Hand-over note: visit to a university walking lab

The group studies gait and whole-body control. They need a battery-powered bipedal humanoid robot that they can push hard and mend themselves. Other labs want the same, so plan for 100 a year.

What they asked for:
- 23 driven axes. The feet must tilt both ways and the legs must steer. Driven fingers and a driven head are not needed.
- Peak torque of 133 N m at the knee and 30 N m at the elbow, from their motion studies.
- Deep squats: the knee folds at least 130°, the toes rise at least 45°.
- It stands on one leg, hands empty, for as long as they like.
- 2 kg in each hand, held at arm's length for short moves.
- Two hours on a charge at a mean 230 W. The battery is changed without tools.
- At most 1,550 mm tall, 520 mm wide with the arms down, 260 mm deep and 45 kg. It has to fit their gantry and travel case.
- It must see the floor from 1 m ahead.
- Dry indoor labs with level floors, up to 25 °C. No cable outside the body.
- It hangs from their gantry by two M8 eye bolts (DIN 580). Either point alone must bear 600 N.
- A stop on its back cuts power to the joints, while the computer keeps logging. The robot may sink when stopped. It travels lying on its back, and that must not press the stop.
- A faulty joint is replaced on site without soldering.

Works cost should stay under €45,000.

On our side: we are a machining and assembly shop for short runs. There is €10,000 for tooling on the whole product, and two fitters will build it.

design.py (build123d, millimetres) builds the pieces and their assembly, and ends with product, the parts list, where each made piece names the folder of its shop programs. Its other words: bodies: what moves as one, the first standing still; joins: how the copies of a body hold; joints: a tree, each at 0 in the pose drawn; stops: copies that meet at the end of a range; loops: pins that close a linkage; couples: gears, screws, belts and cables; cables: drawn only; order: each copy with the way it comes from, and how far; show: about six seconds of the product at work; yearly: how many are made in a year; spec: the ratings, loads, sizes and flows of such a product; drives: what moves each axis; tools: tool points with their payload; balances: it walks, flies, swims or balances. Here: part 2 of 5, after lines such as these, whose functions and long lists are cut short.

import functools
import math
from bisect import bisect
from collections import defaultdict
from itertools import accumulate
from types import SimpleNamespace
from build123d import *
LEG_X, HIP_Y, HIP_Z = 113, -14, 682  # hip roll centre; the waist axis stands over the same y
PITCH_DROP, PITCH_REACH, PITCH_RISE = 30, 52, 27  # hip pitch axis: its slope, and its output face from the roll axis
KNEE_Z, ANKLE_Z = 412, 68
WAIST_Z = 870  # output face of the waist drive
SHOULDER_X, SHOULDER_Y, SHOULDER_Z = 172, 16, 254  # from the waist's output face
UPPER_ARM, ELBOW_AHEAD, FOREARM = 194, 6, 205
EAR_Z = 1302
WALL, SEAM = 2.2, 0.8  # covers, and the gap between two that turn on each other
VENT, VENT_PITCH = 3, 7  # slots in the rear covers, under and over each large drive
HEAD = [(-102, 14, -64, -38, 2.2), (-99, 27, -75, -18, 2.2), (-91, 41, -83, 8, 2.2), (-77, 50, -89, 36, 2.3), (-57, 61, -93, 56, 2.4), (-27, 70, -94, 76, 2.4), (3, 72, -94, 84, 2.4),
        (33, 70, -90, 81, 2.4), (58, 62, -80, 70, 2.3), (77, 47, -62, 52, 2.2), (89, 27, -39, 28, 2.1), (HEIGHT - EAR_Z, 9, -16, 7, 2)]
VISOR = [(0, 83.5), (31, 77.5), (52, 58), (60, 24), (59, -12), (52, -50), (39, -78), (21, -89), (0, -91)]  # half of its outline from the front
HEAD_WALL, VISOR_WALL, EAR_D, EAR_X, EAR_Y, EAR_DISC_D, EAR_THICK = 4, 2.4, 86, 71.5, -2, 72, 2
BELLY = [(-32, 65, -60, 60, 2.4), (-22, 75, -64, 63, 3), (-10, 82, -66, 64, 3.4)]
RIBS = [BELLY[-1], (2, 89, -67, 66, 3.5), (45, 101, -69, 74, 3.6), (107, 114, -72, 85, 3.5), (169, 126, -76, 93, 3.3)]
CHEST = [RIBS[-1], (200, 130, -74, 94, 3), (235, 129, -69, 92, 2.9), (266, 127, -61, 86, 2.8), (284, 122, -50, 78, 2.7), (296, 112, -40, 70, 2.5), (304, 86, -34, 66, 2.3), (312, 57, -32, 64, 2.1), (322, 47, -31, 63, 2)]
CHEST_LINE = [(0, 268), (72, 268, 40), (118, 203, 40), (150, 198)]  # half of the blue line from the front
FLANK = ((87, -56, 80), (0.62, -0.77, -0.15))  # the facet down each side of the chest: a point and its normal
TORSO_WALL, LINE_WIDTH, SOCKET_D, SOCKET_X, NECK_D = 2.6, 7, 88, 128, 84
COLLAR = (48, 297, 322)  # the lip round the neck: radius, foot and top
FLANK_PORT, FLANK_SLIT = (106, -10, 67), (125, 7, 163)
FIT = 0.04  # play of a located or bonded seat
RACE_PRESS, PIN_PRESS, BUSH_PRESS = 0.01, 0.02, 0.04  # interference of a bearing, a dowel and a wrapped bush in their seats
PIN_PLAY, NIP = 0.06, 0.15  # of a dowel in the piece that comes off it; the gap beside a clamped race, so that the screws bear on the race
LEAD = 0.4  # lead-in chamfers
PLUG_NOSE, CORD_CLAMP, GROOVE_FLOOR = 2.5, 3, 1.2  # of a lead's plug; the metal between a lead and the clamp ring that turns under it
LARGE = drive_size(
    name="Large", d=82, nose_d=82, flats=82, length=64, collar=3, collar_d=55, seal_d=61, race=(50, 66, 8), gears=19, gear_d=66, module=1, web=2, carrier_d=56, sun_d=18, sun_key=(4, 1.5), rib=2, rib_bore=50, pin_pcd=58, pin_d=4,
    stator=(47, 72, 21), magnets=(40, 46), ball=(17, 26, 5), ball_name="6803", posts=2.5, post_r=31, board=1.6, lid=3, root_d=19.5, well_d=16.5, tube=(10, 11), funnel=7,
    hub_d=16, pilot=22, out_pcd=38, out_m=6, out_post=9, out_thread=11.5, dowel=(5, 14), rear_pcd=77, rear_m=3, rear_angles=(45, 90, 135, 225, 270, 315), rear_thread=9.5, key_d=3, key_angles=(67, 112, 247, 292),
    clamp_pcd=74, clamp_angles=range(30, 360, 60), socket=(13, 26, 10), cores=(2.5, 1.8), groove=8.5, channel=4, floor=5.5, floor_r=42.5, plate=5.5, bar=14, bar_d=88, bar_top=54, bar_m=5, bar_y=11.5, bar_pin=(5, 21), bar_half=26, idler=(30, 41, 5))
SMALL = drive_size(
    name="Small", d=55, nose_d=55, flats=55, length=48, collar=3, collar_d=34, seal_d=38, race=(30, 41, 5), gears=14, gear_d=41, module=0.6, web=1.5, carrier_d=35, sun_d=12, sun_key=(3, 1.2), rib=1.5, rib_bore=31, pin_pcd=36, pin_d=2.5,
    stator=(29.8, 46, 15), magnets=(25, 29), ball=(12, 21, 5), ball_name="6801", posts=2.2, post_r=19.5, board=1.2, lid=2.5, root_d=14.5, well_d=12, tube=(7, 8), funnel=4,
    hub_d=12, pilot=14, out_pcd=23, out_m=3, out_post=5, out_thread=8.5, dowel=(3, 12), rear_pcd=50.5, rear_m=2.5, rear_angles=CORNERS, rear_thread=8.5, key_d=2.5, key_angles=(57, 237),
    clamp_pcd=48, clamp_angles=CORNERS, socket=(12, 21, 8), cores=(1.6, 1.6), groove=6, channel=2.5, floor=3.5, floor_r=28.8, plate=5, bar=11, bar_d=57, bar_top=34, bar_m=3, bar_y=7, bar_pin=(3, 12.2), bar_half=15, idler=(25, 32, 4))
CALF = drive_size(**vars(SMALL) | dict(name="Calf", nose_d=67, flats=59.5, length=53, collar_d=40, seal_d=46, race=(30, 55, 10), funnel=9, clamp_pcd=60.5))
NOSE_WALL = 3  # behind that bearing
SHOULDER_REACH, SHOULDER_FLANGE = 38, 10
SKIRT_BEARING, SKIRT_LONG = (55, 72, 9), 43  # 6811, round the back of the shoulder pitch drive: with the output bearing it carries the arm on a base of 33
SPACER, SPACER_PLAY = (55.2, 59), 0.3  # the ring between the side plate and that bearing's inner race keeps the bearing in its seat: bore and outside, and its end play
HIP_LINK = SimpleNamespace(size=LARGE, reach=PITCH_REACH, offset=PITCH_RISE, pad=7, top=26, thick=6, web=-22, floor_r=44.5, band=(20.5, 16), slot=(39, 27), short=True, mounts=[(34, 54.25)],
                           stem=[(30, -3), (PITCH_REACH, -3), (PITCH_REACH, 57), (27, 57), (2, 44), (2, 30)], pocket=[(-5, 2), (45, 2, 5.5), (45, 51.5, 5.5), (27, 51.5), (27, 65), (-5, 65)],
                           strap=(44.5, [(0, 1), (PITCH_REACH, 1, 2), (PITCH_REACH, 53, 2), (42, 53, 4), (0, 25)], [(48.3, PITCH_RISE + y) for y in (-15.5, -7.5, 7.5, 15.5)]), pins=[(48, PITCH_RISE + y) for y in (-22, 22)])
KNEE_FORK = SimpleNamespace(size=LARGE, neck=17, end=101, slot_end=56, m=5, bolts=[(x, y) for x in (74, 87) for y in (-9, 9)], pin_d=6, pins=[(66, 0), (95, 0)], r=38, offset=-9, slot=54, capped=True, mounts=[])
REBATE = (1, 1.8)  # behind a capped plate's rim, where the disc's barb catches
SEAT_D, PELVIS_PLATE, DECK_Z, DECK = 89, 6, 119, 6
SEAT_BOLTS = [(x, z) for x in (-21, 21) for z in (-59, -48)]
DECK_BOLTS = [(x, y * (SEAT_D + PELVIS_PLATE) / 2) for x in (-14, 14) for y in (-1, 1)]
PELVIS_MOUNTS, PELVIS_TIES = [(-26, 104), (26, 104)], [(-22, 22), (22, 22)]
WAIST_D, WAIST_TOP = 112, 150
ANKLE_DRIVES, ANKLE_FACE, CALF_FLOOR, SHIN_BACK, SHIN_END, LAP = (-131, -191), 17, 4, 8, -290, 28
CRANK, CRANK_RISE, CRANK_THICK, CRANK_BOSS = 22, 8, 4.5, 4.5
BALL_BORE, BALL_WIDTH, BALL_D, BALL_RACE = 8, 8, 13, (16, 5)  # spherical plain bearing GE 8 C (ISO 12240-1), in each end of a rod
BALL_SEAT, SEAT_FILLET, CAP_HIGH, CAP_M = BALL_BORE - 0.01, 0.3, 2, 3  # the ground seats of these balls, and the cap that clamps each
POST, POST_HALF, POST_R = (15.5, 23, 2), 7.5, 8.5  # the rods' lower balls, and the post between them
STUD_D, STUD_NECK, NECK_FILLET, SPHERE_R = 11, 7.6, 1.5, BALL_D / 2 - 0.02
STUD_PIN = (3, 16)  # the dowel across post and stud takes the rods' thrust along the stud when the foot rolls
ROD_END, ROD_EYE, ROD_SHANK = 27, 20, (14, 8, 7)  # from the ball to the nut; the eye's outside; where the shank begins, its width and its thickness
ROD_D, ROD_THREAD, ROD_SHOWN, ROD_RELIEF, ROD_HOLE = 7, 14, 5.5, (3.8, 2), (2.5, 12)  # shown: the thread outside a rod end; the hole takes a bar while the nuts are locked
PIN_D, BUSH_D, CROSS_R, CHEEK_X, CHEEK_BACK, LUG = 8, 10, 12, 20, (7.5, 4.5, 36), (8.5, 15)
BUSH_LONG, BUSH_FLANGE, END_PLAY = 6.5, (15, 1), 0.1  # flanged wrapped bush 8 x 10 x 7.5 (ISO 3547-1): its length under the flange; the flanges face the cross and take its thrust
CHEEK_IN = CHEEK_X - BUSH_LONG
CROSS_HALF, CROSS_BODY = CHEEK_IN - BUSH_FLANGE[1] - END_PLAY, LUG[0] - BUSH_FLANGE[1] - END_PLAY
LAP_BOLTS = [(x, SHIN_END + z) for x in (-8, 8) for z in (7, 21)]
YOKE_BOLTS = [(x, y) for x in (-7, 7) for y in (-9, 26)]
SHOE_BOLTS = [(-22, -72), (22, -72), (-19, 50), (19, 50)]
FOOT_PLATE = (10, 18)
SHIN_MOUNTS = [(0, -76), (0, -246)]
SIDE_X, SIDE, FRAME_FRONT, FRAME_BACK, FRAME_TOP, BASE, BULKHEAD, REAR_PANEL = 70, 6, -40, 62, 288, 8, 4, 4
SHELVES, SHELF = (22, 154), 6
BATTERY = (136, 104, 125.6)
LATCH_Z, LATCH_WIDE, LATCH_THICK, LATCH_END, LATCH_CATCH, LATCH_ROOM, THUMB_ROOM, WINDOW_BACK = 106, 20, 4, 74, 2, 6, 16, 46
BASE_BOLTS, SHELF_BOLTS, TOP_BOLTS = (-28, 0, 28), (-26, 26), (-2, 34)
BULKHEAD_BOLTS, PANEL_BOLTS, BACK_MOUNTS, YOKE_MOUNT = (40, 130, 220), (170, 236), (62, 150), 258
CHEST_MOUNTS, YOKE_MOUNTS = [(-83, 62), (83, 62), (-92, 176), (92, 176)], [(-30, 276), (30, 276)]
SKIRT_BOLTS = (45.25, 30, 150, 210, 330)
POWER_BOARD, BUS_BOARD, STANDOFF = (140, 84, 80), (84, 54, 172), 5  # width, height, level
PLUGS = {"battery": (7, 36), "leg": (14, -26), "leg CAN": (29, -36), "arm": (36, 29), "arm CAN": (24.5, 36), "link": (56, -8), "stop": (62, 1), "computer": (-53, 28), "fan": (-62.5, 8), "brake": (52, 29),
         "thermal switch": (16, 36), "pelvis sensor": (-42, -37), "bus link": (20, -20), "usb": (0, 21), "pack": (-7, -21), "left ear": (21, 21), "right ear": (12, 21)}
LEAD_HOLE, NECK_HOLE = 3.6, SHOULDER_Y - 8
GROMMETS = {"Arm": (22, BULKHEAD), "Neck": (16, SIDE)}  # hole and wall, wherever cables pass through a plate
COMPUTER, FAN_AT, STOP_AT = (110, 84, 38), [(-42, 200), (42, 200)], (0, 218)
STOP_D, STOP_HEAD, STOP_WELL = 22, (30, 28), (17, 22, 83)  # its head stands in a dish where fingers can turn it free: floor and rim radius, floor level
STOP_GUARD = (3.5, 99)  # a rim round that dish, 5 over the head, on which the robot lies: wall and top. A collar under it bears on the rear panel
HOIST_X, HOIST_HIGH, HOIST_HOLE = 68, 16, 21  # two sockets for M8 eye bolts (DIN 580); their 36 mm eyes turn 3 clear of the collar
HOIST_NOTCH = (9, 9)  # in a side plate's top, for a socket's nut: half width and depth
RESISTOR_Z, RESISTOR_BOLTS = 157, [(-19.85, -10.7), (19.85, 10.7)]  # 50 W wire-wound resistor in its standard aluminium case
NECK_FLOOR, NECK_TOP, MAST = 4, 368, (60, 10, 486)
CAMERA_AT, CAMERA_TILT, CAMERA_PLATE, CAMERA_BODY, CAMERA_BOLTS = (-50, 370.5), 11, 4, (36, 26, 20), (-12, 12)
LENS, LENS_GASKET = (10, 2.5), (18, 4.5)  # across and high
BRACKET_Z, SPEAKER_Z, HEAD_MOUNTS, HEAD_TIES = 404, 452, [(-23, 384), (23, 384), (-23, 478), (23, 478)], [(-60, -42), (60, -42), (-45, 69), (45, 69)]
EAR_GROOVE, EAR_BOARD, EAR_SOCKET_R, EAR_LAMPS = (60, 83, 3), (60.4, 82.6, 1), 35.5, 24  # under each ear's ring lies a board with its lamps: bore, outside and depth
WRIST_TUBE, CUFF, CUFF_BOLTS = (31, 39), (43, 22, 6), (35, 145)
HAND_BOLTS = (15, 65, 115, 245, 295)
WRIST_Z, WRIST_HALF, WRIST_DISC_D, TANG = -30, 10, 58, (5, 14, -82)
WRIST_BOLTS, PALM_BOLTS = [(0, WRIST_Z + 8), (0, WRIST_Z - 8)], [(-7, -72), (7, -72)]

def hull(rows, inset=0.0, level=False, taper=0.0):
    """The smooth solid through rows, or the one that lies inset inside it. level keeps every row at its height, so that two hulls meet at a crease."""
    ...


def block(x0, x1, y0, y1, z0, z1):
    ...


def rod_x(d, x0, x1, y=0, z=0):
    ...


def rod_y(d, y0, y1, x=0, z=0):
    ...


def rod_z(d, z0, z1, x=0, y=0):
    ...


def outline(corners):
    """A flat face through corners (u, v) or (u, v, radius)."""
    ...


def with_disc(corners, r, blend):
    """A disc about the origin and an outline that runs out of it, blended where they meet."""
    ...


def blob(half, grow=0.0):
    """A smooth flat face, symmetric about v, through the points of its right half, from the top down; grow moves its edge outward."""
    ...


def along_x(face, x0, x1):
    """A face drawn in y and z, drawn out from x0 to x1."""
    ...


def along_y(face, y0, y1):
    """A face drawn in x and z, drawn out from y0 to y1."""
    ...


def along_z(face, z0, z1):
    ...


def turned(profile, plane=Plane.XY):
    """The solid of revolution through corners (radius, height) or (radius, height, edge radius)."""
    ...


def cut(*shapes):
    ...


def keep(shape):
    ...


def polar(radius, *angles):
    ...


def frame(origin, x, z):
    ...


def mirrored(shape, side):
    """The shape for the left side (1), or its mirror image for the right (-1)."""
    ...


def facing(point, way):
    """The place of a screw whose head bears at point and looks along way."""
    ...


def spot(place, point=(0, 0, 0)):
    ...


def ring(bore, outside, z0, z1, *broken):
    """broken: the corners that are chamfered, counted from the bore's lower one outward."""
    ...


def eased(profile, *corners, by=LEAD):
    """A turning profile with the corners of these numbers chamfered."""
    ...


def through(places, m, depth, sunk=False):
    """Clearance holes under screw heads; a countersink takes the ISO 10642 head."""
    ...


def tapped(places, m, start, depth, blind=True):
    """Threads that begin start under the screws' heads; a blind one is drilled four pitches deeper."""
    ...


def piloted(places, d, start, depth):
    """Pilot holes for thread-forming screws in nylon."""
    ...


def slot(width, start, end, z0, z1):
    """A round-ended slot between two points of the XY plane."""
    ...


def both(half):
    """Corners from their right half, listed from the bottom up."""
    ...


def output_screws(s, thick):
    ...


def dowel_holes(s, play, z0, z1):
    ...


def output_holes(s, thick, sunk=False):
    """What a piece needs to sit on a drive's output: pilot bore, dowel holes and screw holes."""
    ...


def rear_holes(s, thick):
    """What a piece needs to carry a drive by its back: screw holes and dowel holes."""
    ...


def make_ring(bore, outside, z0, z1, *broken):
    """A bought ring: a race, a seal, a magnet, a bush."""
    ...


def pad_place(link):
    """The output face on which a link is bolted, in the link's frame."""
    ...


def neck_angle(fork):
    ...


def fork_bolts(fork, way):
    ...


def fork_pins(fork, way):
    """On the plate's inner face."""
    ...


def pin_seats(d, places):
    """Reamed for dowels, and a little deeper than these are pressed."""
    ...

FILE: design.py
def make_fork_plate(fork, way):
    """way 1: the plate on the output; -1: the plate on the idler bearing. z = 0 is its inner face."""
    s, y = fork.size, way * fork.offset
    with BuildPart() as part:
        neck = [(0, y - fork.neck), (fork.end, y - fork.neck, 3), (fork.end, y + fork.neck, 3), (0, y + fork.neck)]
        add(along_z(with_disc(neck, fork.r, 4.5), REBATE[1] * fork.capped, s.plate))
        if fork.capped:
            add(along_z(with_disc(neck, fork.r - REBATE[0], 4.5), 0, REBATE[1]))
        if way > 0:  # the lead lies in a groove on the outer face, and drops through beyond the drive
            drop = s.floor_r + 2 + s.groove / 2
            ways = slot(s.groove, (0, 0), (fork.slot_end, 0), GROOVE_FLOOR, s.plate), slot(s.groove, (drop, 0), (fork.slot_end, 0), 0, GROOVE_FLOOR)
            cut(*[Rot(0, 0, neck_angle(fork)) * hole for hole in (*output_holes(s, s.plate, True), *ways)])
        else:
            seat, deep, lip = (s.idler[1] + FIT) / 2, s.idler[2] - s.proud, s.idler[1] / 2 - 1
            cut(turned([(0, 0), (s.idler[1] / 2 + LEAD, 0), (seat, LEAD), (seat, deep), (lip, deep), (lip, s.plate), (0, s.plate)]))
        cut(*through(fork_bolts(fork, way), fork.m, s.plate, True), *[place * rod_z(fork.pin_d + PIN_PLAY, 0, s.plate) for place in fork_pins(fork, way)])
        if fork.mounts:
            cut(*tapped([Pos(*p, s.plate) for p in fork.mounts], 3, 0, s.plate, False))
    return part.part


def make_crossbar(s):
    """Joins a fork's plates and carries the next drive by its back; drawn in that drive's frame."""
    top, foot = 1 - s.bar - s.length, 1 - s.length
    level = (top - s.length) / 2
    on_ends = lambda y: [facing((way * s.half, side * y, level), (way, 0, 0)) for way in (-1, 1) for side in (-1, 1)]
    with BuildPart() as part:
        add([rod_z(s.bar_d + 1, top, foot), along_z(with_disc(both([(s.d, -s.bar_half), (s.d, s.bar_half)]), (s.bar_d + 1) / 2, 6), top, -s.length)])
        keep(block(-s.half, s.half, -s.bar_d / 2, s.bar_d / 2, top, foot))
        cut(rod_z(s.d + 0.1, -s.length, foot), slot(s.socket[2] + 1, (0, 0), (s.d, 0), top, foot), *rear_holes(s, s.bar - 1))
        cut(*tapped(on_ends(s.bar_y), s.bar_m, 0, 2.5 * s.bar_m), *pin_seats(s.bar_pin[0], on_ends(s.bar_pin[1])))
        if s is SMALL:
            cut(*tapped([facing((0, way * s.bar_d / 2, level), (0, way, 0)) for way in (-1, 1)], 3, 0, 7))
    return part.part


# ---------------------------------------------------------------- pelvis
HIP_BRACKET = Rot(0, PITCH_DROP, 0) * frame((0, 0, 0), (-1, 0, 0), (0, 1, 0))  # the hip link in the left hip's frame
PITCH = HIP_BRACKET * pad_place(HIP_LINK)  # the hip pitch axis as z, from its output face
PITCH_CASE = PITCH * Rot(0, 0, -90)  # x up and out
WAIST_CASE = Pos(0, 0, WAIST_Z - HIP_Z) * Rot(0, 0, -90)  # its socket lies toward the front


def hip_place(side):
    """From the pelvis; the right hip is the left one turned half round."""
    return Pos(side * LEG_X, 0, 0) * Rot(0, 0, 90 - 90 * side)


def seat_bolts(way):
    return [facing((x, way * (SEAT_D / 2 + PELVIS_PLATE), z), (0, way, 0)) for x, z in SEAT_BOLTS]


def make_hip_seat():
    """The cup that holds a hip pitch drive; its mouth shows between the pelvis and the hip."""
    s, r = LARGE, SEAT_D / 2
    outer = -s.length - s.floor
    with BuildPart() as part:
        add([rod_z(SEAT_D - 1, -42, -0.5), along_z(with_disc([(-28, -r, 2), (27, -r, 2), (27, r, 2), (-28, r, 2)], r - 0.5, 5.5), outer, -42)])
        cut(turned([(0, -0.5), (s.d / 2 + 0.05 + LEAD, -0.5), (s.d / 2 + 0.05, -0.5 - LEAD), (s.d / 2 + 0.05, -s.length), (0, -s.length)]))
        cut(*[block(way * r, way * 39, -r, r, outer, outer + 4) for way in (-1, 1)], slot(s.socket[2] + 1, (0, 0), (34, 0), outer, -s.length), *rear_holes(s, s.floor))
        cut(*tapped(seat_bolts(1) + seat_bolts(-1), 4, PELVIS_PLATE, 13, False))
    return part.part


def deck_screws():
    return [Pos(x, y, DECK_Z + DECK + 4) for x, y in DECK_BOLTS]


IMU_BOLTS = [(-9, 59), (9, 59)]
HAND_HOLE = both([(15, 73, 6.5), (28, 92, 6.5), (19, 104, 6.5)])  # finger and thumb reach the hips' and the waist's plugs through it


def make_pelvis_plate():
    """Drawn as the rear plate; the front one is the same, turned half round."""
    y0, y1 = SEAT_D / 2, SEAT_D / 2 + PELVIS_PLATE
    with BuildPart() as part:
        add(along_y(outline(both([(38, 46, 6), (57, 80, 6), (55, 98, 6), (24, DECK_Z, 4)])), y0, y1))
        cut(*through([hip_place(side) * PITCH_CASE * p for side in (1, -1) for p in seat_bolts(1) + seat_bolts(-1) if (hip_place(side) * PITCH_CASE * p).position.Y > 0], 4, PELVIS_PLATE, True))
        cut(along_y(outline(HAND_HOLE), y0, y1), *tapped([p for p in deck_screws() if p.position.Y > 0], 4, DECK + 4, 9))
        cut(*tapped([facing((x, y1, z), (0, 1, 0)) for x, z in PELVIS_MOUNTS + IMU_BOLTS], 3, 0, PELVIS_PLATE, False))
    return part.part


def make_deck():
    s, top, y = LARGE, DECK_Z + DECK, SEAT_D / 2 + PELVIS_PLATE + 2
    with BuildPart() as part:
        add(along_z(outline(both([(22, -y, 4), (42.5, -32, 6), (42.5, 32, 6), (22, y, 4)])), DECK_Z, top))
        cut(*[WAIST_CASE * hole for hole in (rod_z(s.d + 0.1, -s.length, 0), slot(s.socket[2] + 1, (-8, 0), (28, 0), -s.length - DECK, 0), rod_z(s.well_d, -s.length - DECK, 0), *rear_holes(s, DECK - 1))])
        cut(*through(deck_screws(), 4, DECK + 4))
    return part.part


def waist_ring_profile():
    foot, r = DECK_Z + DECK, WAIST_D / 2
    return eased([(42, foot), (r - 1, foot), (r - 1, foot + 6), (r + 1, foot + 6), (r - 1, WAIST_TOP), (r - 2.5, WAIST_TOP), (r - 2.5, foot + 4), (42, foot + 4)], 0, 1)


def make_waist_ring():
    with BuildPart() as part:
        add(turned(waist_ring_profile()))
        cut(*through(deck_screws(), 4, 4))
    return part.part


def make_imu():
    with BuildPart() as part:
        add([block(-13, 13, -6, 6, 0, 2), block(-5.5, 5.5, -9, 9, 0, 7)])
        cut(*through([Pos(x, 0, 2) for x, _ in IMU_BOLTS], 3, 2))
    return part.part


# ---------------------------------------------------------------- shin, ankle and foot
def ankle_case(k):
    return frame((0, ANKLE_FACE, ANKLE_DRIVES[k]), (0, 0, 1), (0, 1, 0))


def lap_screws():
    return [facing((x, CROSS_R - 1, z), (0, 1, 0)) for x, z in LAP_BOLTS]


def make_shin_frame():
    s, wide = CALF, LARGE.half
    front, relief = ANKLE_FACE - s.length - CALF_FLOOR, ANKLE_FACE + s.z_race - NOSE_WALL - 0.5
    upper, lower = ANKLE_DRIVES
    on_sides = lambda spots: [facing((way * wide, KNEE_FORK.offset + y, -x), (way, 0, 0)) for way in (-1, 1) for x, y in spots]
    with BuildPart() as part:
        add(along_y(outline(both([(16, SHIN_END), (16, -238, 12), (32, -205, 12), (33, -110, 8), (wide, -KNEE_FORK.end - 2), (wide, -60)])), -26, SHIN_BACK))
        add(along_y(outline(both([(18, lower - 30, 8), (24, lower - 13, 8), (24, upper + 32, 8)])), front, -26))
        cut(block(-40, 40, front, 1 - CROSS_R, SHIN_END, lower - 34), block(-40, 40, 0, SHIN_BACK, SHIN_END, SHIN_END + LAP), block(-40, 40, relief, SHIN_BACK, lower - 31, upper + 31))
        for k in (0, 1):
            cut(*[ankle_case(k) * hole for hole in (rod_z(s.d + 0.1, -s.length, 0), *rear_holes(s, CALF_FLOOR))])
        cut(ankle_case(1) * slot(s.socket[2] + 1, (s.socket[0], 0), (110, 0), -s.length - CALF_FLOOR, 0.5 - s.length))
        cut(*tapped(on_sides(KNEE_FORK.bolts), KNEE_FORK.m, 0, 12), *pin_seats(KNEE_FORK.pin_d, on_sides(KNEE_FORK.pins)))
        cut(*tapped(lap_screws(), 4, CROSS_R - 1, CROSS_R - 1, False), *tapped([facing((x, SHIN_BACK, z), (0, 1, 0)) for x, z in SHIN_MOUNTS], 3, 0, 8))
    return part.part


def make_ankle_fork():
    """Its cheeks are set back behind, where the rods pass."""
    r, lap, (back, waist, step) = CROSS_R - 1, SHIN_END + KNEE_Z - ANKLE_Z, CHEEK_BACK
    with BuildPart() as part:
        add(along_y(outline(both([(CHEEK_X, -r), (CHEEK_X, 30, 10), (16, lap - 6, 10), (16, lap + LAP)])), -r, r))
        keep(along_x(outline([(-r, -r, r - 0.5), (back, -r, back - 0.5), (back, back), (waist, back), (waist, step), (r, step), (r, lap + LAP), (0, lap + LAP), (0, lap), (-r, lap)]), -30, 30))
        cut(along_y(outline(both([(CHEEK_IN, -20), (CHEEK_IN, 24, 5)])), -r, r), rod_x(BUSH_D, -30, 30))
        cut(*through([Pos(0, 0, KNEE_Z - ANKLE_Z) * p for p in lap_screws()], 4, r, True))
    return part.part


def make_ankle_cross():
    half = CROSS_BODY
    with BuildPart() as part:
        add([along_x(outline(both([(half, -half, 2), (half, half, 2)])), -half, half), rod_x(PIN_D + 6, -CROSS_HALF, CROSS_HALF)])
        cut(rod_x(PIN_D - PIN_PRESS, -CROSS_HALF, CROSS_HALF), rod_y(PIN_D - PIN_PRESS, -CROSS_R, CROSS_R))
    return part.part


def make_ankle_bush():
    """z = 0 is the back of its flange."""
    bore, (flange, thick) = PIN_D + FIT, BUSH_FLANGE
    with BuildPart() as part:
        add([ring(bore, BUSH_D + BUSH_PRESS, 0, BUSH_LONG), ring(bore, flange, -thick, 0)])
    return part.part


def yoke_screws():
    return [facing((x, y, FOOT_PLATE[0]), (0, 0, -1)) for x, y in YOKE_BOLTS]


def make_foot_yoke():
    """Two lugs for the roll pin, and behind them the post, in which the rods' stud is pressed and pinned."""
    foot, (_, post_y, post_z) = FOOT_PLATE[1] - ANKLE_Z, POST
    top, back = post_z + POST_R, post_y + POST_R
    with BuildPart() as part:
        add(along_y(outline(both([(14, foot), (14, -36, 6), (POST_HALF, -14, 20), (POST_HALF, top)])), -LUG[1], back))
        keep(along_x(outline([(-LUG[1], foot), (back, foot), (back, top, POST_R - 0.5), (LUG[0], top), (LUG[0], -22, 5), (-LUG[0], -22, 5), (-LUG[0], top), (-LUG[1], top)]), -20, 20))
        cut(block(-20, 20, -LUG[1], LUG[1], 0, top) - rod_y(2 * POST_HALF, -LUG[1], LUG[1]))
        cut(rod_y(BUSH_D, -LUG[1], LUG[1] + 0.6), rod_x(STUD_D - PIN_PRESS, -20, 20, post_y, post_z), *tapped([Pos(0, 0, -ANKLE_Z) * p for p in yoke_screws()], 5, FOOT_PLATE[1] - FOOT_PLATE[0], 10))
        cut(rod_y(STUD_PIN[0] - PIN_PRESS, LUG[1], back, 0, post_z))
    return part.part


def shoe_screws():
    return [facing((x, y, FOOT_PLATE[0] + 4), (0, 0, -1)) for x, y in SHOE_BOLTS]


FOOT_OUTLINE = both([(28, -136, 22), (35, -85, 60), (30, 0, 80), (25, 62, 20)])


def make_foot_plate():
    with BuildPart() as part:
        add(along_z(outline(FOOT_OUTLINE), *FOOT_PLATE))
        cut(along_z(outline(both([(17, -124, 8), (13, -30, 8)])), FOOT_PLATE[0] + 4, FOOT_PLATE[1]))
        cut(*through(yoke_screws(), 5, 8, True), *through(shoe_screws(), 2.9, 4), *[p * rod_z(6, 0, 4) for p in shoe_screws()])
    return part.part


def ball_seat_profile(shoulder):
    """A ball's seat from its shoulder to its end, which lies inside the ball so that the cap clamps it."""
    return [(BALL_SEAT / 2, shoulder, SEAT_FILLET), (BALL_SEAT / 2, shoulder + BALL_WIDTH - NIP)]


def cap_screw(end):
    """Over the end of a ball's seat."""
    return Pos(0, 0, end + NIP + CAP_HIGH)


def make_crank():
    """Its arm lies along +x, and its pin is of one piece with it."""
    boss = CRANK_THICK + CRANK_BOSS
    root, tip = ball_seat_profile(boss)
    with BuildPart() as part:
        add(along_z(outline([(-17, -17, 16), (10, -17, 16), (CRANK + 6, -6, 5), (CRANK + 6, 6, 5), (10, 17, 16), (-17, 17, 16)]), 0, CRANK_THICK))
        add(Pos(CRANK, 0, 0) * turned([(0, CRANK_THICK), (5, CRANK_THICK), (5, boss), root, tip, (0, tip[1])]))
        cut(*output_holes(CALF, CRANK_THICK, True), *tapped([Pos(CRANK, 0, 0) * cap_screw(tip[1])], CAP_M, NIP + CAP_HIGH, 7))
    return part.part

def rod_points(k):
    """The centres of a rod's upper and lower ball, from the knee."""
    way, rise = 1 - 2 * k, math.radians(CRANK_RISE)
    return (Vector(way * CRANK * math.cos(rise), ANKLE_FACE + CRANK_THICK + CRANK_BOSS + BALL_WIDTH / 2, ANKLE_DRIVES[k] + CRANK * math.sin(rise)), Vector(way * POST[0], POST[1], ANKLE_Z - KNEE_Z + POST[2]))


def threaded_end(tip, shoulder):
    """The corners of an M5 end with its relief, from the tip upward."""
    root, relief = ROD_RELIEF
    return [(0, tip), (2, tip), (2.5, tip + 0.5), (2.5, shoulder - relief), (root / 2, shoulder - relief), (root / 2, shoulder)]


def ankle_rod_profile(k):
    upper, lower = rod_points(k)
    long, end = round((upper - lower).length - 2 * (ROD_END + ROD_SHOWN), 2), [*threaded_end(-ROD_THREAD, 0), (ROD_D / 2, 0)]
    return end + [(r, long - z) for r, z in end[::-1]]


def make_ankle_rod(k):
    with BuildPart() as part:
        add(turned(ankle_rod_profile(k)))
        cut(rod_x(ROD_HOLE[0], -ROD_D, ROD_D, 0, ROD_HOLE[1]))
    return part.part


def make_rod_end():
    """An eye as thin as the bearing's race, so that it can lean; the bearing's axis is z, and the shank runs along +x."""
    (start, wide, thick), (seat, thin) = ROD_SHANK, BALL_RACE
    with BuildPart() as part:
        add(along_z(with_disc([(0, -wide / 2), (ROD_END, -wide / 2), (ROD_END, wide / 2), (0, wide / 2)], ROD_EYE / 2, 4.5), -thick / 2, thick / 2))
        cut(*[block(-ROD_EYE, start, -ROD_EYE, ROD_EYE, way * thin / 2, way * thick) for way in (-1, 1)])
        cut(rod_z(seat - PIN_PRESS, -thick, thick), *tapped([facing((ROD_END, 0, 0), (1, 0, 0))], 5, 0, 11))
    return part.part


def make_rod_race():
    with BuildPart() as part:
        add(rod_z(BALL_RACE[0], -BALL_RACE[1] / 2, BALL_RACE[1] / 2))
        Sphere(BALL_D / 2 + 0.03, mode=Mode.SUBTRACT)
    return part.part


def make_rod_ball():
    with BuildPart() as part:
        Sphere(BALL_D / 2)
        keep(turned(eased([(BALL_BORE / 2, -BALL_WIDTH / 2), (BALL_D, -BALL_WIDTH / 2), (BALL_D, BALL_WIDTH / 2), (BALL_BORE / 2, BALL_WIDTH / 2)], 0, 3)))
    return part.part


def on_sphere(r):
    """How far from a ball's centre, along its axis, the continued sphere has this radius."""
    return math.sqrt(SPHERE_R ** 2 - r ** 2)


SHOULDER_EDGE = on_sphere(BALL_WIDTH / 2)  # the sphere's radius at a ball's face
STUD_SHOULDER, STUD_HALF = POST[0] - BALL_WIDTH / 2, POST[0] + BALL_WIDTH / 2 - NIP


def stud_neck():
    """The centre of the neck's fillet, where that leaves the sphere, where it runs into the cone, and where the cone ends."""
    r, ball = STUD_NECK / 2 + NECK_FILLET, Vector(0, POST[0])
    centre = Vector(r, POST[0] - math.sqrt((SPHERE_R + NECK_FILLET) ** 2 - r ** 2))
    cone = centre + Vector(*polar(NECK_FILLET, 225)[0])
    return centre, ball + (centre - ball).normalized() * SPHERE_R, cone, cone + Vector(1, -1) * (STUD_D / 2 - cone.X)


def make_ball_stud():
    (_, leaves, cone, body), (root, tip) = stud_neck(), ball_seat_profile(STUD_SHOULDER)
    with BuildPart() as part:
        with BuildSketch(Plane.XZ) as half:
            with BuildLine():
                Polyline(cone, body, (STUD_D / 2, 0), (0, 0), (0, STUD_HALF), tip, root[:2], (SHOULDER_EDGE, STUD_SHOULDER))
                RadiusArc((SHOULDER_EDGE, STUD_SHOULDER), leaves, SPHERE_R)
                RadiusArc(leaves, cone, -NECK_FILLET)
            make_face()
            fillet(half.vertices().sort_by_distance(root[:2])[0], SEAT_FILLET)
        revolve(axis=Axis.Z)
        cut(*tapped([cap_screw(STUD_HALF)], CAP_M, NIP + CAP_HIGH, 7))
        mirror(about=Plane.XY)
        cut(rod_y(STUD_PIN[0] + PIN_PLAY, -STUD_D, STUD_D))
    return part.part


def make_ball_cap():
    """z = 0 bears on the ball."""
    with BuildPart() as part:
        add(Pos(0, 0, -BALL_WIDTH / 2) * Solid.make_sphere(SPHERE_R))
        keep(rod_z(BALL_D, 0, on_sphere(STUD_NECK / 2) - BALL_WIDTH / 2))
        add(rod_z(STUD_NECK, 0, CAP_HIGH))
        cut(*through([Pos(0, 0, CAP_HIGH)], CAP_M, CAP_HIGH, True))
    return part.part


# ---------------------------------------------------------------- torso frame
def side_screws(side, ys, z):
    return [facing((side * (SIDE_X + SIDE), y, z), (side, 0, 0)) for y in ys]


def edge_screws(y, way, zs, sides=(1, -1)):
    """Screws into the front or rear edges of the side plates."""
    return [facing((side * (SIDE_X + SIDE / 2), y, z), (0, way, 0)) for side in sides for z in zs]


def top_screws(sides=(1, -1)):
    return [Pos(side * (SIDE_X + SIDE / 2), y, FRAME_TOP + SIDE) for side in sides for y in TOP_BOLTS]


def skirt_screws():
    return [Pos(x, y, BASE) for x, y in polar(*SKIRT_BOLTS)]


def mast_screws():
    return [facing((x, SHOULDER_Y + 8, FRAME_TOP), (0, 0, -1)) for x in (-20, 20)]


def computer_screws():
    return [facing((x * 45, 10 + y * 32, SHELVES[1]), (0, 0, -1)) for x in (-1, 1) for y in (-1, 1)]


def board_holes(board):
    return [(x * (board[0] / 2 - 5), y * (board[1] / 2 - 5)) for x in (-1, 1) for y in (-1, 1)]


def board_place(board):
    return frame((0, FRAME_FRONT - BULKHEAD - STANDOFF, board[2]), (1, 0, 0), (0, -1, 0))


RESISTOR_PLACE = frame((SIDE_X + SIDE, 0, RESISTOR_Z), (0, 1, 0), (1, 0, 0))
HOIST_PLACES = [Pos(way * HOIST_X, SHOULDER_Y, FRAME_TOP + SIDE) for way in (1, -1)]


def shoulder_case(side):
    return frame((side * (SHOULDER_X - SHOULDER_REACH - SHOULDER_FLANGE), SHOULDER_Y, SHOULDER_Z), (0, 0, -1), (side, 0, 0))


def make_torso_base():
    with BuildPart() as part:
        add(block(-SIDE_X, SIDE_X, FRAME_FRONT, -FRAME_FRONT, 0, BASE))
        cut(*[Rot(0, 0, -90) * hole for hole in output_holes(LARGE, BASE, True)], *through(skirt_screws(), 3, BASE, True))
        cut(*tapped([p for side in (1, -1) for p in side_screws(side, BASE_BOLTS, BASE / 2)], 4, SIDE, 10))
    return part.part


def waist_skirt_profile():
    return eased([(42, 0), (56, 0), (56, -22), (51, -36), (48.5, -36), (48.5, -7), (42, -7)], 0, 1)


def make_waist_skirt():
    with BuildPart() as part:
        add(turned(waist_skirt_profile()))
        cut(*tapped(skirt_screws(), 3, BASE, 7, False))
    return part.part


def make_side_plate(side):
    x0, x1 = side * SIDE_X, side * (SIDE_X + SIDE)
    seat = SHOULDER_X - SHOULDER_REACH - SHOULDER_FLANGE - SMALL.length - SIDE_X
    with BuildPart() as part:
        add(along_x(outline([(FRAME_FRONT, 0), (-FRAME_FRONT, 0), (FRAME_BACK, 54, 10), (FRAME_BACK, 266, 10), (44, FRAME_TOP, 4), (-16, FRAME_TOP, 4), (FRAME_FRONT, 244, 10)]), x0, x1))
        cut(*[along_x(outline([(-24, z0, 10), (WINDOW_BACK, z0, 10), (WINDOW_BACK, z1, 10), (-24, z1, 10)]), x0, x1) for z0, z1 in ((44, 140), (174, 208))])
        cut(Pos(0, SHOULDER_Y, FRAME_TOP) * along_x(outline(both([(HOIST_NOTCH[0], -HOIST_NOTCH[1], 3.5), (HOIST_NOTCH[0], 1)])), x0, x1))
        cut(*[shoulder_case(side) * hole for hole in (slot(SMALL.socket[2] + 1, (0, 0), (36, 0), -SMALL.length - seat, -SMALL.length), *rear_holes(SMALL, seat))])
        cut(*through(side_screws(side, BASE_BOLTS, BASE / 2), 4, SIDE, True), *[hole for z in SHELVES for hole in through(side_screws(side, SHELF_BOLTS, z + SHELF / 2), 3, SIDE, True)])
        cut(*tapped(edge_screws(FRAME_FRONT, -1, BULKHEAD_BOLTS, [side]) + edge_screws(FRAME_BACK, 1, (*PANEL_BOLTS, *BACK_MOUNTS, YOKE_MOUNT), [side]), 3, 0, 8), *tapped(top_screws([side]), 3, SIDE, 8))
        if side > 0:
            cut(*tapped([RESISTOR_PLACE * Pos(p) for p in RESISTOR_BOLTS], 3, 0, SIDE, False))
    return part.part


def make_shelf():
    """One carries the battery, and one above it the computer."""
    with BuildPart() as part:
        add(block(-SIDE_X, SIDE_X, FRAME_FRONT + 0.5, 48, 0, SHELF))
        cut(along_z(outline(both([(32, -14, 8), (32, 34, 8)])), 0, SHELF), *through([Pos(0, 0, -SHELVES[1]) * p for p in computer_screws()], 3, SHELF, True))
        cut(*tapped([p for side in (1, -1) for p in side_screws(side, SHELF_BOLTS, SHELF / 2)], 3, SIDE, 8))
    return part.part


def make_torso_top():
    with BuildPart() as part:
        add(along_z(outline(both([(SIDE_X + SIDE + 1, -10, 4), (SIDE_X + SIDE + 1, 42, 4)])), FRAME_TOP, FRAME_TOP + SIDE))
        cut(rod_z(GROMMETS["Neck"][0], FRAME_TOP, FRAME_TOP + SIDE, 0, NECK_HOLE), *through(top_screws(), 3, SIDE, True), *through(mast_screws(), 5, SIDE), *through(HOIST_PLACES, 8, SIDE))
    return part.part


ARM_HOLE = (54, 204)  # where the arms' trunks pass the bulkhead
INLET_AT = (0, 134)  # the battery's blind-mating socket


def make_bulkhead():
    y0, y1 = FRAME_FRONT - BULKHEAD, FRAME_FRONT
    with BuildPart() as part:
        add(along_y(outline(both([(76, 24, 4), (89, 56, 10), (98, 178, 10), (79, 230, 10), (37, 246, 10), (37, 282, 5)])), y0, y1))
        cut(along_y(outline(both([(26, 206, 6), (26, 262, 6)])), y0, y1), along_y(outline(both([(15, INLET_AT[1] - 6, 2), (15, INLET_AT[1] + 6, 2)])), y0, y1))
        cut(*[rod_y(GROMMETS["Arm"][0], y0, y1, way * ARM_HOLE[0], ARM_HOLE[1]) for way in (-1, 1)])
        cut(*through(edge_screws(y0, -1, BULKHEAD_BOLTS), 3, BULKHEAD, True), *through([facing((x, y1, z), (0, 1, 0)) for x, z in CHEST_MOUNTS + YOKE_MOUNTS], 2.2, BULKHEAD))
        cut(*tapped([board_place(board) * Pos(p) for board in (POWER_BOARD, BUS_BOARD) for p in board_holes(board)], 3, STANDOFF, BULKHEAD, False))
        cut(*tapped([facing((x, y0, INLET_AT[1]), (0, -1, 0)) for x in (-20, 20)], 3, 0, BULKHEAD, False))
    return part.part


def fan_screws():
    return [facing((x + u, FRAME_BACK + REAR_PANEL + 10, z + u), (0, 1, 0)) for x, z in FAN_AT for u in (-16, 16)]  # 40 mm fan, holes on 32


def make_rear_panel():
    y0, y1 = FRAME_BACK, FRAME_BACK + REAR_PANEL
    with BuildPart() as part:
        add(along_y(outline(both([(78, 162, 4), (78, 246, 4)])), y0, y1))
        cut(*[rod_y(37, y0, y1, *p) for p in FAN_AT], rod_y(STOP_D + 0.3, y0, y1, *STOP_AT))
        cut(*through(edge_screws(y1, 1, PANEL_BOLTS), 3, REAR_PANEL), *tapped(fan_screws(), 3, 10, REAR_PANEL, False))
    return part.part


def neck_profile():
    foot, r = FRAME_TOP + SIDE, NECK_D / 2
    return eased([(16, foot), (r, foot), (r, NECK_TOP), (r - 3, NECK_TOP), (r - 3, foot + NECK_FLOOR), (16, foot + NECK_FLOOR)], 1, 2, 3)


def make_neck():
    with BuildPart() as part:
        add(turned(neck_profile()))
        cut(*through([Pos(0, -SHOULDER_Y, 0) * p for p in mast_screws()], 5, SIDE + NECK_FLOOR))
    return part.part


MAST_Y = SHOULDER_Y + 8
MAST_BOLTS = [(x, z) for z in (BRACKET_Z, SPEAKER_Z) for x in (-22.5, 22.5)]  # the loudspeaker's M3 holes are 45 apart


def make_head_mast():
    wide, thick, top = MAST
    y0, y1, foot = MAST_Y - thick / 2, MAST_Y + thick / 2, FRAME_TOP + SIDE + NECK_FLOOR
    with BuildPart() as part:
        add(along_y(outline(both([(wide / 2 - 2, foot), (wide / 2, 370, 20), (wide / 2, top, 6)])), y0, y1))
        cut(along_y(outline(both([(14, 322, 8), (14, 468, 8)])), y0, y1), *tapped(mast_screws(), 5, SIDE + NECK_FLOOR, 12))
        cut(*through([facing((x, y1, z), (0, 1, 0)) for x, z in MAST_BOLTS], 3, thick), *through([facing((x, y1, z), (0, 1, 0)) for x, z in HEAD_MOUNTS], 2.9, thick))
    return part.part


def make_battery():
    """13 cells in series, two in parallel. Ribs beside the latches guide it between the side plates."""
    wide, deep, high = BATTERY
    z0, y0, face, hook = SHELVES[0] + SHELF, FRAME_FRONT + 1, SIDE_X - 1, WINDOW_BACK
    latch = outline([(face - LATCH_THICK, -10), (face, -10), (face, hook - 12), (SIDE_X + LATCH_CATCH, hook - 2), (SIDE_X + LATCH_CATCH, hook), (face, hook), (face, LATCH_END, 1.5), (face - LATCH_THICK, LATCH_END, 1.5)])
    low, top = LATCH_Z - LATCH_WIDE / 2, LATCH_Z + LATCH_WIDE / 2
    with BuildPart() as part:
        add(along_y(outline(both([(wide / 2, z0, 4), (wide / 2, z0 + high, 4)])), y0, y0 + deep))
        add([block(0.3 - SIDE_X, SIDE_X - 0.3, y0 + 4, y0 + deep, z, z + 3) for z in (low - 4, top + 1)])
        cut(*[block(side * (face - LATCH_THICK - LATCH_ROOM), side * SIDE_X, 0, LATCH_END, low - 1, top + 1) for side in (1, -1)])
        add([mirrored(along_z(latch, low, top), side) for side in (1, -1)])
        add(along_y(outline(both([(40, z0 + 44, 6), (40, z0 + 100, 6)])), y0 + deep, y0 + deep + 11))
        cut(block(-30, 30, y0 + deep + 2, y0 + deep + 11, z0 + 62, z0 + 82), block(-14.5, 14.5, y0, y0 + 9, INLET_AT[1] - 5.5, INLET_AT[1] + 5.5))
    return part.part


def make_battery_socket():
    with BuildPart() as part:
        add([block(-25, 25, -7, 7, 0, 3), block(-14, 14, -5, 5, -BULKHEAD - 10, 8)])
        cut(*through([Pos(x, 0, 3) for x in (-20, 20)], 3, 3))
    return part.part


def make_computer():
    wide, deep, high = COMPUTER
    with BuildPart() as part:
        add(along_z(outline(both([(wide / 2, -deep / 2, 4), (wide / 2, deep / 2, 4)])), 0, high))
        cut(*[block(x - 2, x + 2, -deep / 2, deep / 2, high - 14, high) for x in range(-42, 43, 7)], *[rod_z(3, 0, 8, x * 45, y * 32) for x in (-1, 1) for y in (-1, 1)])
    return part.part


def make_fan():
    with BuildPart() as part:
        add(along_z(outline(both([(20, -20, 3), (20, 20, 3)])), 0, 10))
        cut(ring(18, 38, 0, 10), *[rod_z(3.4, 0, 10, x, y) for x in (-16, 16) for y in (-16, 16)])
        add([Rot(0, 0, a) * block(0, 19.5, -1, 1, 0, 8) for a in range(0, 360, 72)])
    return part.part


def make_stop_button():
    r, head, top = STOP_D / 2, STOP_HEAD[0] / 2, STOP_HEAD[1]
    with BuildPart() as part:
        add(turned([(0, -30), (r - 1, -30), (r - 1, -12), (r, -12), (r, 0), (head - 0.5, 0), (head - 0.5, 12), (9, 12), (9, top - 10), (head, top - 10), (head, top, 3), (0, top)]))
    return part.part


def make_hoist_socket():
    with BuildPart() as part:
        with BuildSketch():
            RegularPolygon(6.5, 6, major_radius=False)
        extrude(amount=HOIST_HIGH)
        add(rod_z(8, -14, 0))
        cut(rod_z(8, HOIST_HIGH - 13.5, HOIST_HIGH))
    return part.part


def make_brake_resistor():
    """Its thermal switch sits on its upper flank."""
    with BuildPart() as part:
        add(block(-14, 0, 7.5, 11.5, 3, 11))
        add([along_x(outline(both([(7.5, 0), (7.5, 15, 3)])), -24.5, 24.5), rod_x(2.5, -35, 35, 0, 7.5), *[block(x - 4.65, x + 4.65, 0, math.copysign(14.5, y), 0, 2) for x, y in RESISTOR_BOLTS]])
        cut(*through([Pos(*p, 2) for p in RESISTOR_BOLTS], 3, 2))
    return part.part


CAMERA_PLACE = Pos(0, *CAMERA_AT) * Rot(90 + CAMERA_TILT, 0, 0)


def camera_screws():
    return [CAMERA_PLACE * facing((x, 0, -CAMERA_PLATE), (0, 0, -1)) for x in CAMERA_BOLTS]


def bracket_screws():
    return [facing((x, MAST_Y + MAST[1] / 2, z), (0, 1, 0)) for x, z in MAST_BOLTS[:2]]


def make_camera_bracket():
    """A pad on the mast, a web that reaches over the neck's rim, and the sloping plate that carries the camera."""
    back, half = MAST_Y - MAST[1] / 2, CAMERA_BODY[0] / 2
    upper, lower = (tuple(spot(CAMERA_PLACE, (0, y, -CAMERA_PLATE / 2))[1:]) for y in (11, -5))
    with BuildPart() as part:
        add([block(-28, 28, back - 11, back, BRACKET_Z - 8, BRACKET_Z + 8), CAMERA_PLACE * block(-half, half, -8, 12, -CAMERA_PLATE, 0)])
        add(along_x(outline([lower, (back - 11, BRACKET_Z - 8), (back - 11, BRACKET_Z + 8), upper]), -6, 6))
        cut(*through(camera_screws(), 3, CAMERA_PLATE), *piloted(bracket_screws(), 2.9, MAST[1], 11))
    return part.part


def make_camera():
    """Its two lamps lie beside the lens, outside the foam ring."""
    wide, high, deep = CAMERA_BODY
    with BuildPart() as part:
        add([along_z(outline(both([(wide / 2, -high / 2, 9), (wide / 2, high / 2, 9)])), 0, deep), rod_z(LENS[0], deep, deep + LENS[1])])
        cut(*[rod_z(4, deep - 0.5, deep, way * (LENS_GASKET[0] / 2 + 4)) for way in (-1, 1)], *[rod_z(3, 0, 7, x) for x in CAMERA_BOLTS])
    return part.part


def make_speaker():
    with BuildPart() as part:
        add(along_z(outline(both([(28, -13, 4), (28, 13, 4)])), 0, 16))
        cut(rod_z(22, 14, 16), *[rod_z(3, 0, 7, x) for x, _ in MAST_BOLTS[:2]])
    return part.part


def make_power_board():
    return make_board(POWER_BOARD, [side * PLUGS["battery"][0] for side in (1, -1)])


def make_board(board, leads=()):
    with BuildPart() as part:
        add(along_z(outline(both([(board[0] / 2, -board[1] / 2), (board[0] / 2, board[1] / 2)])), 0, 1.6))
        cut(*[rod_z(3.2, 0, 1.6, *p) for p in board_holes(board)], *[rod_z(LEAD_HOLE, 0, 1.6, x, PLUGS["battery"][1]) for x in leads])
    return part.part


# ---------------------------------------------------------------- shoulder flange and wrist
def shoulder_flange_profile():
    """Its skirt reaches back over the drive to the second bearing."""
    s, t, pilot, seat, step = SMALL, SHOULDER_FLANGE, (SMALL.pilot + FIT) / 2, (SKIRT_BEARING[1] - RACE_PRESS) / 2, SKIRT_BEARING[2] - SKIRT_LONG
    return eased([(pilot, 0), (35, 0), (35, step), (seat, step), (seat, -SKIRT_LONG), (39, -SKIRT_LONG), (39, t - 2), (35, t), (s.pilot / 2, t), (s.pilot / 2, t + 2), (5.75, t + 2), (5.75, 2.5), (pilot, 2.5)], 0, 4, 5, 9)


def make_shoulder_flange():
    s, t = SMALL, SHOULDER_FLANGE
    with BuildPart() as part:
        add(turned(shoulder_flange_profile()))
        cut(*through(output_screws(s, t), s.out_m, t), *dowel_holes(s, PIN_PLAY, 0, t), slot(s.groove, (0, 0), (s.half - 4, 0), 4, t + 2))
    return part.part


SPACER_LONG = SHOULDER_X - SHOULDER_REACH - SHOULDER_FLANGE - SKIRT_LONG - SIDE_X - SIDE - SPACER_PLAY


def shoulder_spacer_profile():
    bore, r = (d / 2 for d in SPACER)
    return eased([(bore, 0), (r, 0), (r, SPACER_LONG), (bore, SPACER_LONG)], 0, 1, 2, 3, by=0.25)


def make_shoulder_spacer():
    with BuildPart() as part:
        add(turned(shoulder_spacer_profile()))
    return part.part


WRIST_LONG = FOREARM - CUFF[2] - (SMALL.bar_end + SMALL.length)


def cuff_screws():
    """Radial, from the back; in the hand's frame."""
    return [facing((x, y, CUFF[2] + 8), (x, y, 0)) for x, y in polar(CUFF[0] / 2, *CUFF_BOLTS)]


def wrist_tube_profile():
    bore, r, pilot = WRIST_TUBE[0] / 2, WRIST_TUBE[1] / 2, (SMALL.pilot + FIT) / 2
    return eased([(pilot, 0), (r, 0), (r, WRIST_LONG), (bore, WRIST_LONG), (bore, 6), (pilot, 6)], 0, 1, 2, 3)


WRIST_OUT = frame((0, 0, FOREARM - (SMALL.bar_end + SMALL.length)), (1, 0, 0), (0, 0, -1))  # the forearm roll output, from the hand
SLEEVE_MOUNT = 62


def make_wrist_tube():
    s = SMALL
    with BuildPart() as part:
        add(turned(wrist_tube_profile()))
        cut(*output_holes(s, 6)[1:], *tapped([WRIST_OUT.inverse() * p for p in cuff_screws()], 3, 1.5, 5.5, False))
        cut(*tapped([WRIST_OUT.inverse() * facing((0, WRIST_TUBE[1] / 2, SLEEVE_MOUNT), (0, 1, 0))], 3, 0, 5, False))
    return part.part


def hand_screws():
    return [Pos(x, y, CUFF[2]) for x, y in polar(*HAND_BOLTS)]  # hand flange: 4 x M3 on 30


def cuff_profile():
    d, high, floor = CUFF
    return eased([(5, 0), (d / 2, 0), (d / 2, high), ((WRIST_TUBE[1] + FIT) / 2, high), ((WRIST_TUBE[1] + FIT) / 2, floor), (5, floor)], 1, 2, 3)


def make_cuff():
    with BuildPart() as part:
        add(turned(cuff_profile()))
        cut(*through(hand_screws(), 3, CUFF[2], True), *through(cuff_screws(), 3, 4))
    return part.part


def wrist_screws(side):
    return [facing((-side * (WRIST_HALF + 3), y, z), (-side, 0, 0)) for y, z in WRIST_BOLTS]


def palm_screws(side):
    return [facing((-side * (TANG[0] + 3), y, z), (-side, 0, 0)) for y, z in PALM_BOLTS]


def make_wrist_link():
    thick, wide, end = TANG
    with BuildPart() as part:
        add(along_x(outline(both([(wide, end, 5), (wide, -59, 3.5), (25, -59, 4), (28, WRIST_Z, 30), (19, -8, 8), (19, 0)])), -WRIST_HALF, WRIST_HALF))
        cut(*[block(way * thick, way * WRIST_HALF, -40, 40, end, -59) for way in (-1, 1)])
        cut(*tapped(hand_screws(), 3, CUFF[2], 8), *through(wrist_screws(1), 2.9, 2 * WRIST_HALF + 3), *tapped(palm_screws(1), 3, 3, 2 * thick, False))
    return part.part


# ---------------------------------------------------------------- covers
# A pair of halves is cut from one hollow skin. The rear half is screwed to the link (mounts), and the front half to the rear one (ties)
FAR = 200


def tie_screws(ties, split):
    return [facing((x, split + 4, z), (0, 1, 0)) for x, z in ties]


def mount_screws(mounts, seat=3):
    return [facing((x, y + seat, z), (0, 1, 0)) for x, y, z in mounts]


def hollow(skin, room, split, ties=(), mounts=(), tie=2.9, posts=()):
    """The skin less its room, with the bosses left standing. posts: bosses of the front half that take a screw through the link."""
    bosses = [rod_y(2.9 * tie, -FAR, FAR, x, z) for x, z in ties] + [rod_y(9, y, FAR, x, z) for x, y, z in mounts] + [rod_y(8, -FAR, y, x, z) for x, y, z in posts]
    with BuildPart() as part:
        add(skin)
        cut(*(room.cut(*bosses) if bosses else room).solids())
        holes = [*through(tie_screws(ties, split), tie, 4), *piloted(tie_screws(ties, split), tie, 4, 3.6 * tie), *[p * rod_z(2.1 * tie, 0, FAR) for p in tie_screws(ties, split)]]
        holes += [*through(mount_screws(mounts), 3, 3), *[p * rod_z(6.2, 0, FAR) for p in mount_screws(mounts)], *piloted(mount_screws(posts, 0), 2.2, 0, 7)]
        cut(*holes)
    return part.part


def half_of(shell, split, way):
    """way -1: the front half; 1: the rear one."""
    with BuildPart() as part:
        add(shell)
        keep(block(-400, 400, split, way * 400, -600, 600))
    return part.part


def vents(half, low, count):
    """Level slots through the back of a cover."""
    return [block(-half, half, 0, FAR, z - VENT / 2, z + VENT / 2) for z in range(low, low + count * VENT_PITCH, VENT_PITCH)]


def fused(*shapes):
    return shapes[0].fuse(*shapes[1:])


# head, from the middle between the ears over the neck's axis
HEAD_UP, EAR_FLOOR = EAR_Z - WAIST_Z, EAR_X - EAR_THICK - EAR_GROOVE[2]


def ear_place(way):
    """The floor of an ear's groove; x looks to the front, where the board's socket reaches through it."""
    return frame((way * EAR_FLOOR, EAR_Y, 0), (0, -1, 0), (way, 0, 0))


def visor_prism(grow):
    return along_y(blob(VISOR, grow), -FAR, -22)


@functools.cache
def head_shell():
    pads = [turned([(0, 50), (EAR_D / 2 + 7, 50), (EAR_D / 2 + 1.5, EAR_X), (0, EAR_X)], Plane((0, EAR_Y, 0), z_dir=(way, 0, 0))) for way in (-1, 1)]
    room = hull(HEAD[1:-1], HEAD_WALL) & block(WALL - EAR_FLOOR, EAR_FLOOR - WALL, -FAR, FAR, -FAR, FAR)
    with BuildPart() as part:
        add(hollow(fused(hull(HEAD), *pads), room, 0, HEAD_TIES))
        cut(*[rod_x(EAR_D + 0.3, way * (EAR_X - EAR_THICK), way * FAR, EAR_Y) for way in (-1, 1)], rod_z(NECK_D + 1, -FAR, NECK_TOP - HEAD_UP + 4))
        cut(*[ear_place(way) * shape for way in (-1, 1) for shape in (ring(*EAR_GROOVE[:2], 0, EAR_GROOVE[2] + 1), block(EAR_SOCKET_R - 4, EAR_SOCKET_R + 4, -5, 5, -12, 0))])
        cut(*(visor_prism(0.2) - hull(HEAD[1:-1], VISOR_WALL + 0.1)).solids())
        cut(visor_prism(-5), *[rod_z(3, -FAR, -80, x, -54) for x in (-8, 0, 8)])  # the camera's window, and the loudspeaker's holes under the chin
    return part.part


def make_head_front():
    return half_of(head_shell(), 0, -1)


def make_head_rear():
    """Its four posts are screwed to the mast."""
    y = MAST_Y + MAST[1] / 2 - SHOULDER_Y
    places = [(x, y, z - HEAD_UP) for x, z in HEAD_MOUNTS]
    with BuildPart() as part:
        add(half_of(head_shell(), 0, 1))
        add([(rod_y(8, y, FAR, x, z) & hull(HEAD[1:-1], VISOR_WALL + 0.1)) for x, y, z in places])
        cut(*piloted([facing(p, (0, -1, 0)) for p in places], 2.9, 0, 10.5))
    return part.part

def make_visor():
    with BuildPart() as part:
        add(hull(HEAD) & visor_prism(0))
        cut(hull(HEAD[1:-1], VISOR_WALL + 0.1 - FIT))
    return part.part


def make_ear_board():
    return make_ring(*EAR_BOARD[:2], 0, EAR_BOARD[2])


def make_ear_ring():
    """Translucent: it spreads the light of the lamps under it."""
    with BuildPart() as part:
        add(turned([(EAR_DISC_D / 2 + 0.15, 0), (EAR_D / 2, 0), (EAR_D / 2, EAR_THICK + 0.6, 1), (EAR_DISC_D / 2 + 0.15, EAR_THICK + 0.6)]))
    return part.part


def make_ear_disc():
    with BuildPart() as part:
        add(turned([(0, 0), (EAR_DISC_D / 2, 0), (EAR_DISC_D / 2, EAR_THICK + 0.2, 0.8), (0, EAR_THICK + 0.2)]))
    return part.part


# torso, from the waist's output face
def torso_body(inset):
    shoulders = CHEST if not inset else [(z - inset * min(max((z - 266) / 30, 0), 1) * (z < 320), *rest) for z, *rest in CHEST]
    upper = hull(shoulders if not inset else [(z, half - inset, front + inset, back - inset, n) for z, half, front, back, n in shoulders])
    lower = [hull([(z, half - inset * k, front + inset, back - inset, n) for (z, half, front, back, n), k in zip(rows, ks)]) for rows, ks in ((BELLY, (1.3, 1.2, 1)), (RIBS, (1, 1, 1, 1, 1)))]
    (x, y, z), normal = FLANK
    facets = [Plane((way * x, y, z), z_dir=(way * normal[0], *normal[1:])).offset(-inset) * block(-FAR, FAR, -FAR, FAR, 0, 50) for way in (-1, 1)]
    r, foot, top = COLLAR
    collar = [] if inset else [Pos(0, SHOULDER_Y, 0) * turned([(0, foot), (r + 1.5, foot), (r, top, 2), (0, top)])]
    return fused(*lower, upper, *collar, rod_x(SOCKET_D - 2 * inset, inset - SOCKET_X, SOCKET_X - inset, SHOULDER_Y, SHOULDER_Z)).cut(*facets)


@functools.cache
def torso_shell():
    mounts = [(side * (SIDE_X + SIDE / 2), FRAME_BACK, z) for side in (1, -1) for z in (*BACK_MOUNTS, YOKE_MOUNT)]
    posts = [(x, FRAME_FRONT - BULKHEAD, z) for x, z in CHEST_MOUNTS + YOKE_MOUNTS]
    z0, (floor, rim, y) = SHELVES[0] + SHELF, STOP_WELL
    (wall, top), panel = STOP_GUARD, FRAME_BACK + REAR_PANEL
    guard = turned([(floor, panel), (floor + wall, panel), (floor + wall, y - wall), (rim + wall, y - wall), (rim + wall, top, 1.5), (rim, top, 1.5), (rim, y, 3), (floor, y)], Plane((STOP_AT[0], 0, STOP_AT[1]), z_dir=(0, 1, 0)))
    by_latches = lambda out, grow: along_y(outline(both([(SIDE_X + out + grow, LATCH_Z + way * (LATCH_WIDE / 2 + 5 + grow), 1 + grow) for way in (-1, 1)])), FRAME_BACK + TORSO_WALL - grow, FAR)
    with BuildPart() as part:
        add(hollow(torso_body(0), torso_body(TORSO_WALL) - by_latches(THUMB_ROOM, TORSO_WALL), SHOULDER_Y, mounts=mounts, posts=posts))
        cut(rod_y(2 * rim + wall, panel, FAR, *STOP_AT))
        add(guard)
        cut(rod_z(NECK_D + 2, 290, 340, 0, SHOULDER_Y), along_x(outline([(-60, 296), (-26, 305, 10), (6, 323), (6, 340), (-60, 340)]), -50, 50))
        cut(*[rod_x(80, way * 100, way * FAR, SHOULDER_Y, SHOULDER_Z) for way in (-1, 1)], along_x(outline([(-48, -33), (-14, -19, 20), (FAR, -19), (FAR, -33)]), -FAR, FAR))
        # the battery's door with room for the thumbs, the hoist sockets, outlets behind the fans and inlets low in the back
        cut(along_y(outline(both([(BATTERY[0] / 2 + 0.6, z0 - 0.6, 4), (BATTERY[0] / 2 + 0.6, z0 + BATTERY[2] + 0.6, 4)])), 40, FAR))
        cut(by_latches(THUMB_ROOM, 0), Pos(0, -2 * TORSO_WALL, 0) * by_latches(LATCH_CATCH + 0.5, 0), *[place * rod_z(HOIST_HOLE, 0, 40) for place in HOIST_PLACES])
        cut(*[block(x - 15, x + 15, 70, FAR, z + k - 1.5, z + k + 1.5) for x, z in FAN_AT for k in range(-15, 16, 6)], *[block(x - 17, x + 17, 50, FAR, z, z + 3) for x in (-40, 0, 40) for z in (4, 10, 16)])
        for way in (-1, 1):  # the small port and the slit on each flank
            port, slit = (Plane((way * x, y, z), x_dir=(way * 0.2, 0, 1), z_dir=(way, 0, -0.2)) for x, y, z in (FLANK_PORT, FLANK_SLIT))
            cut(port * rod_z(6, -8, 8), slit * slot(2.5, (-6, 0), (6, 0), -8, 8))
    return part.part


def under_line(lift):
    """All that lies under the blue line, shifted by lift."""
    top = [(x + (lift * 0.5 if x else 0), z + lift, *r) for x, z, *r in CHEST_LINE[1:]]
    return along_y(outline(both([(top[-1][0], -60), *top[::-1]])), -FAR, FAR)


def make_chest():
    with BuildPart() as part:
        add(half_of(torso_shell(), SHOULDER_Y, -1))
        keep(under_line(-LINE_WIDTH / 2))
    return part.part


def make_chest_line():
    with BuildPart() as part:
        add(half_of(torso_shell(), SHOULDER_Y, -1))
        keep(under_line(LINE_WIDTH / 2 - 0.2))
        cut(under_line(-LINE_WIDTH / 2))
    return part.part


def make_yoke_front():
    with BuildPart() as part:
        add(half_of(torso_shell(), SHOULDER_Y, -1))
        cut(under_line(LINE_WIDTH / 2))
    return part.part


BACK_SEAM = both([(FAR, -60), (FAR, 202), (118, 202, 20), (84, 244, 20)])


def make_back():
    with BuildPart() as part:
        add(half_of(torso_shell(), SHOULDER_Y, 1))
        keep(along_y(outline(BACK_SEAM), 0, FAR))
    return part.part


def make_yoke_rear():
    with BuildPart() as part:
        add(half_of(torso_shell(), SHOULDER_Y, 1))
        cut(Pos(0, 0, 0.3) * along_y(outline(BACK_SEAM), 0, FAR))
    return part.part


# pelvis
PELVIS_COVER_MOUNTS = [(x, SEAT_D / 2 + PELVIS_PLATE, z) for x, z in PELVIS_MOUNTS]
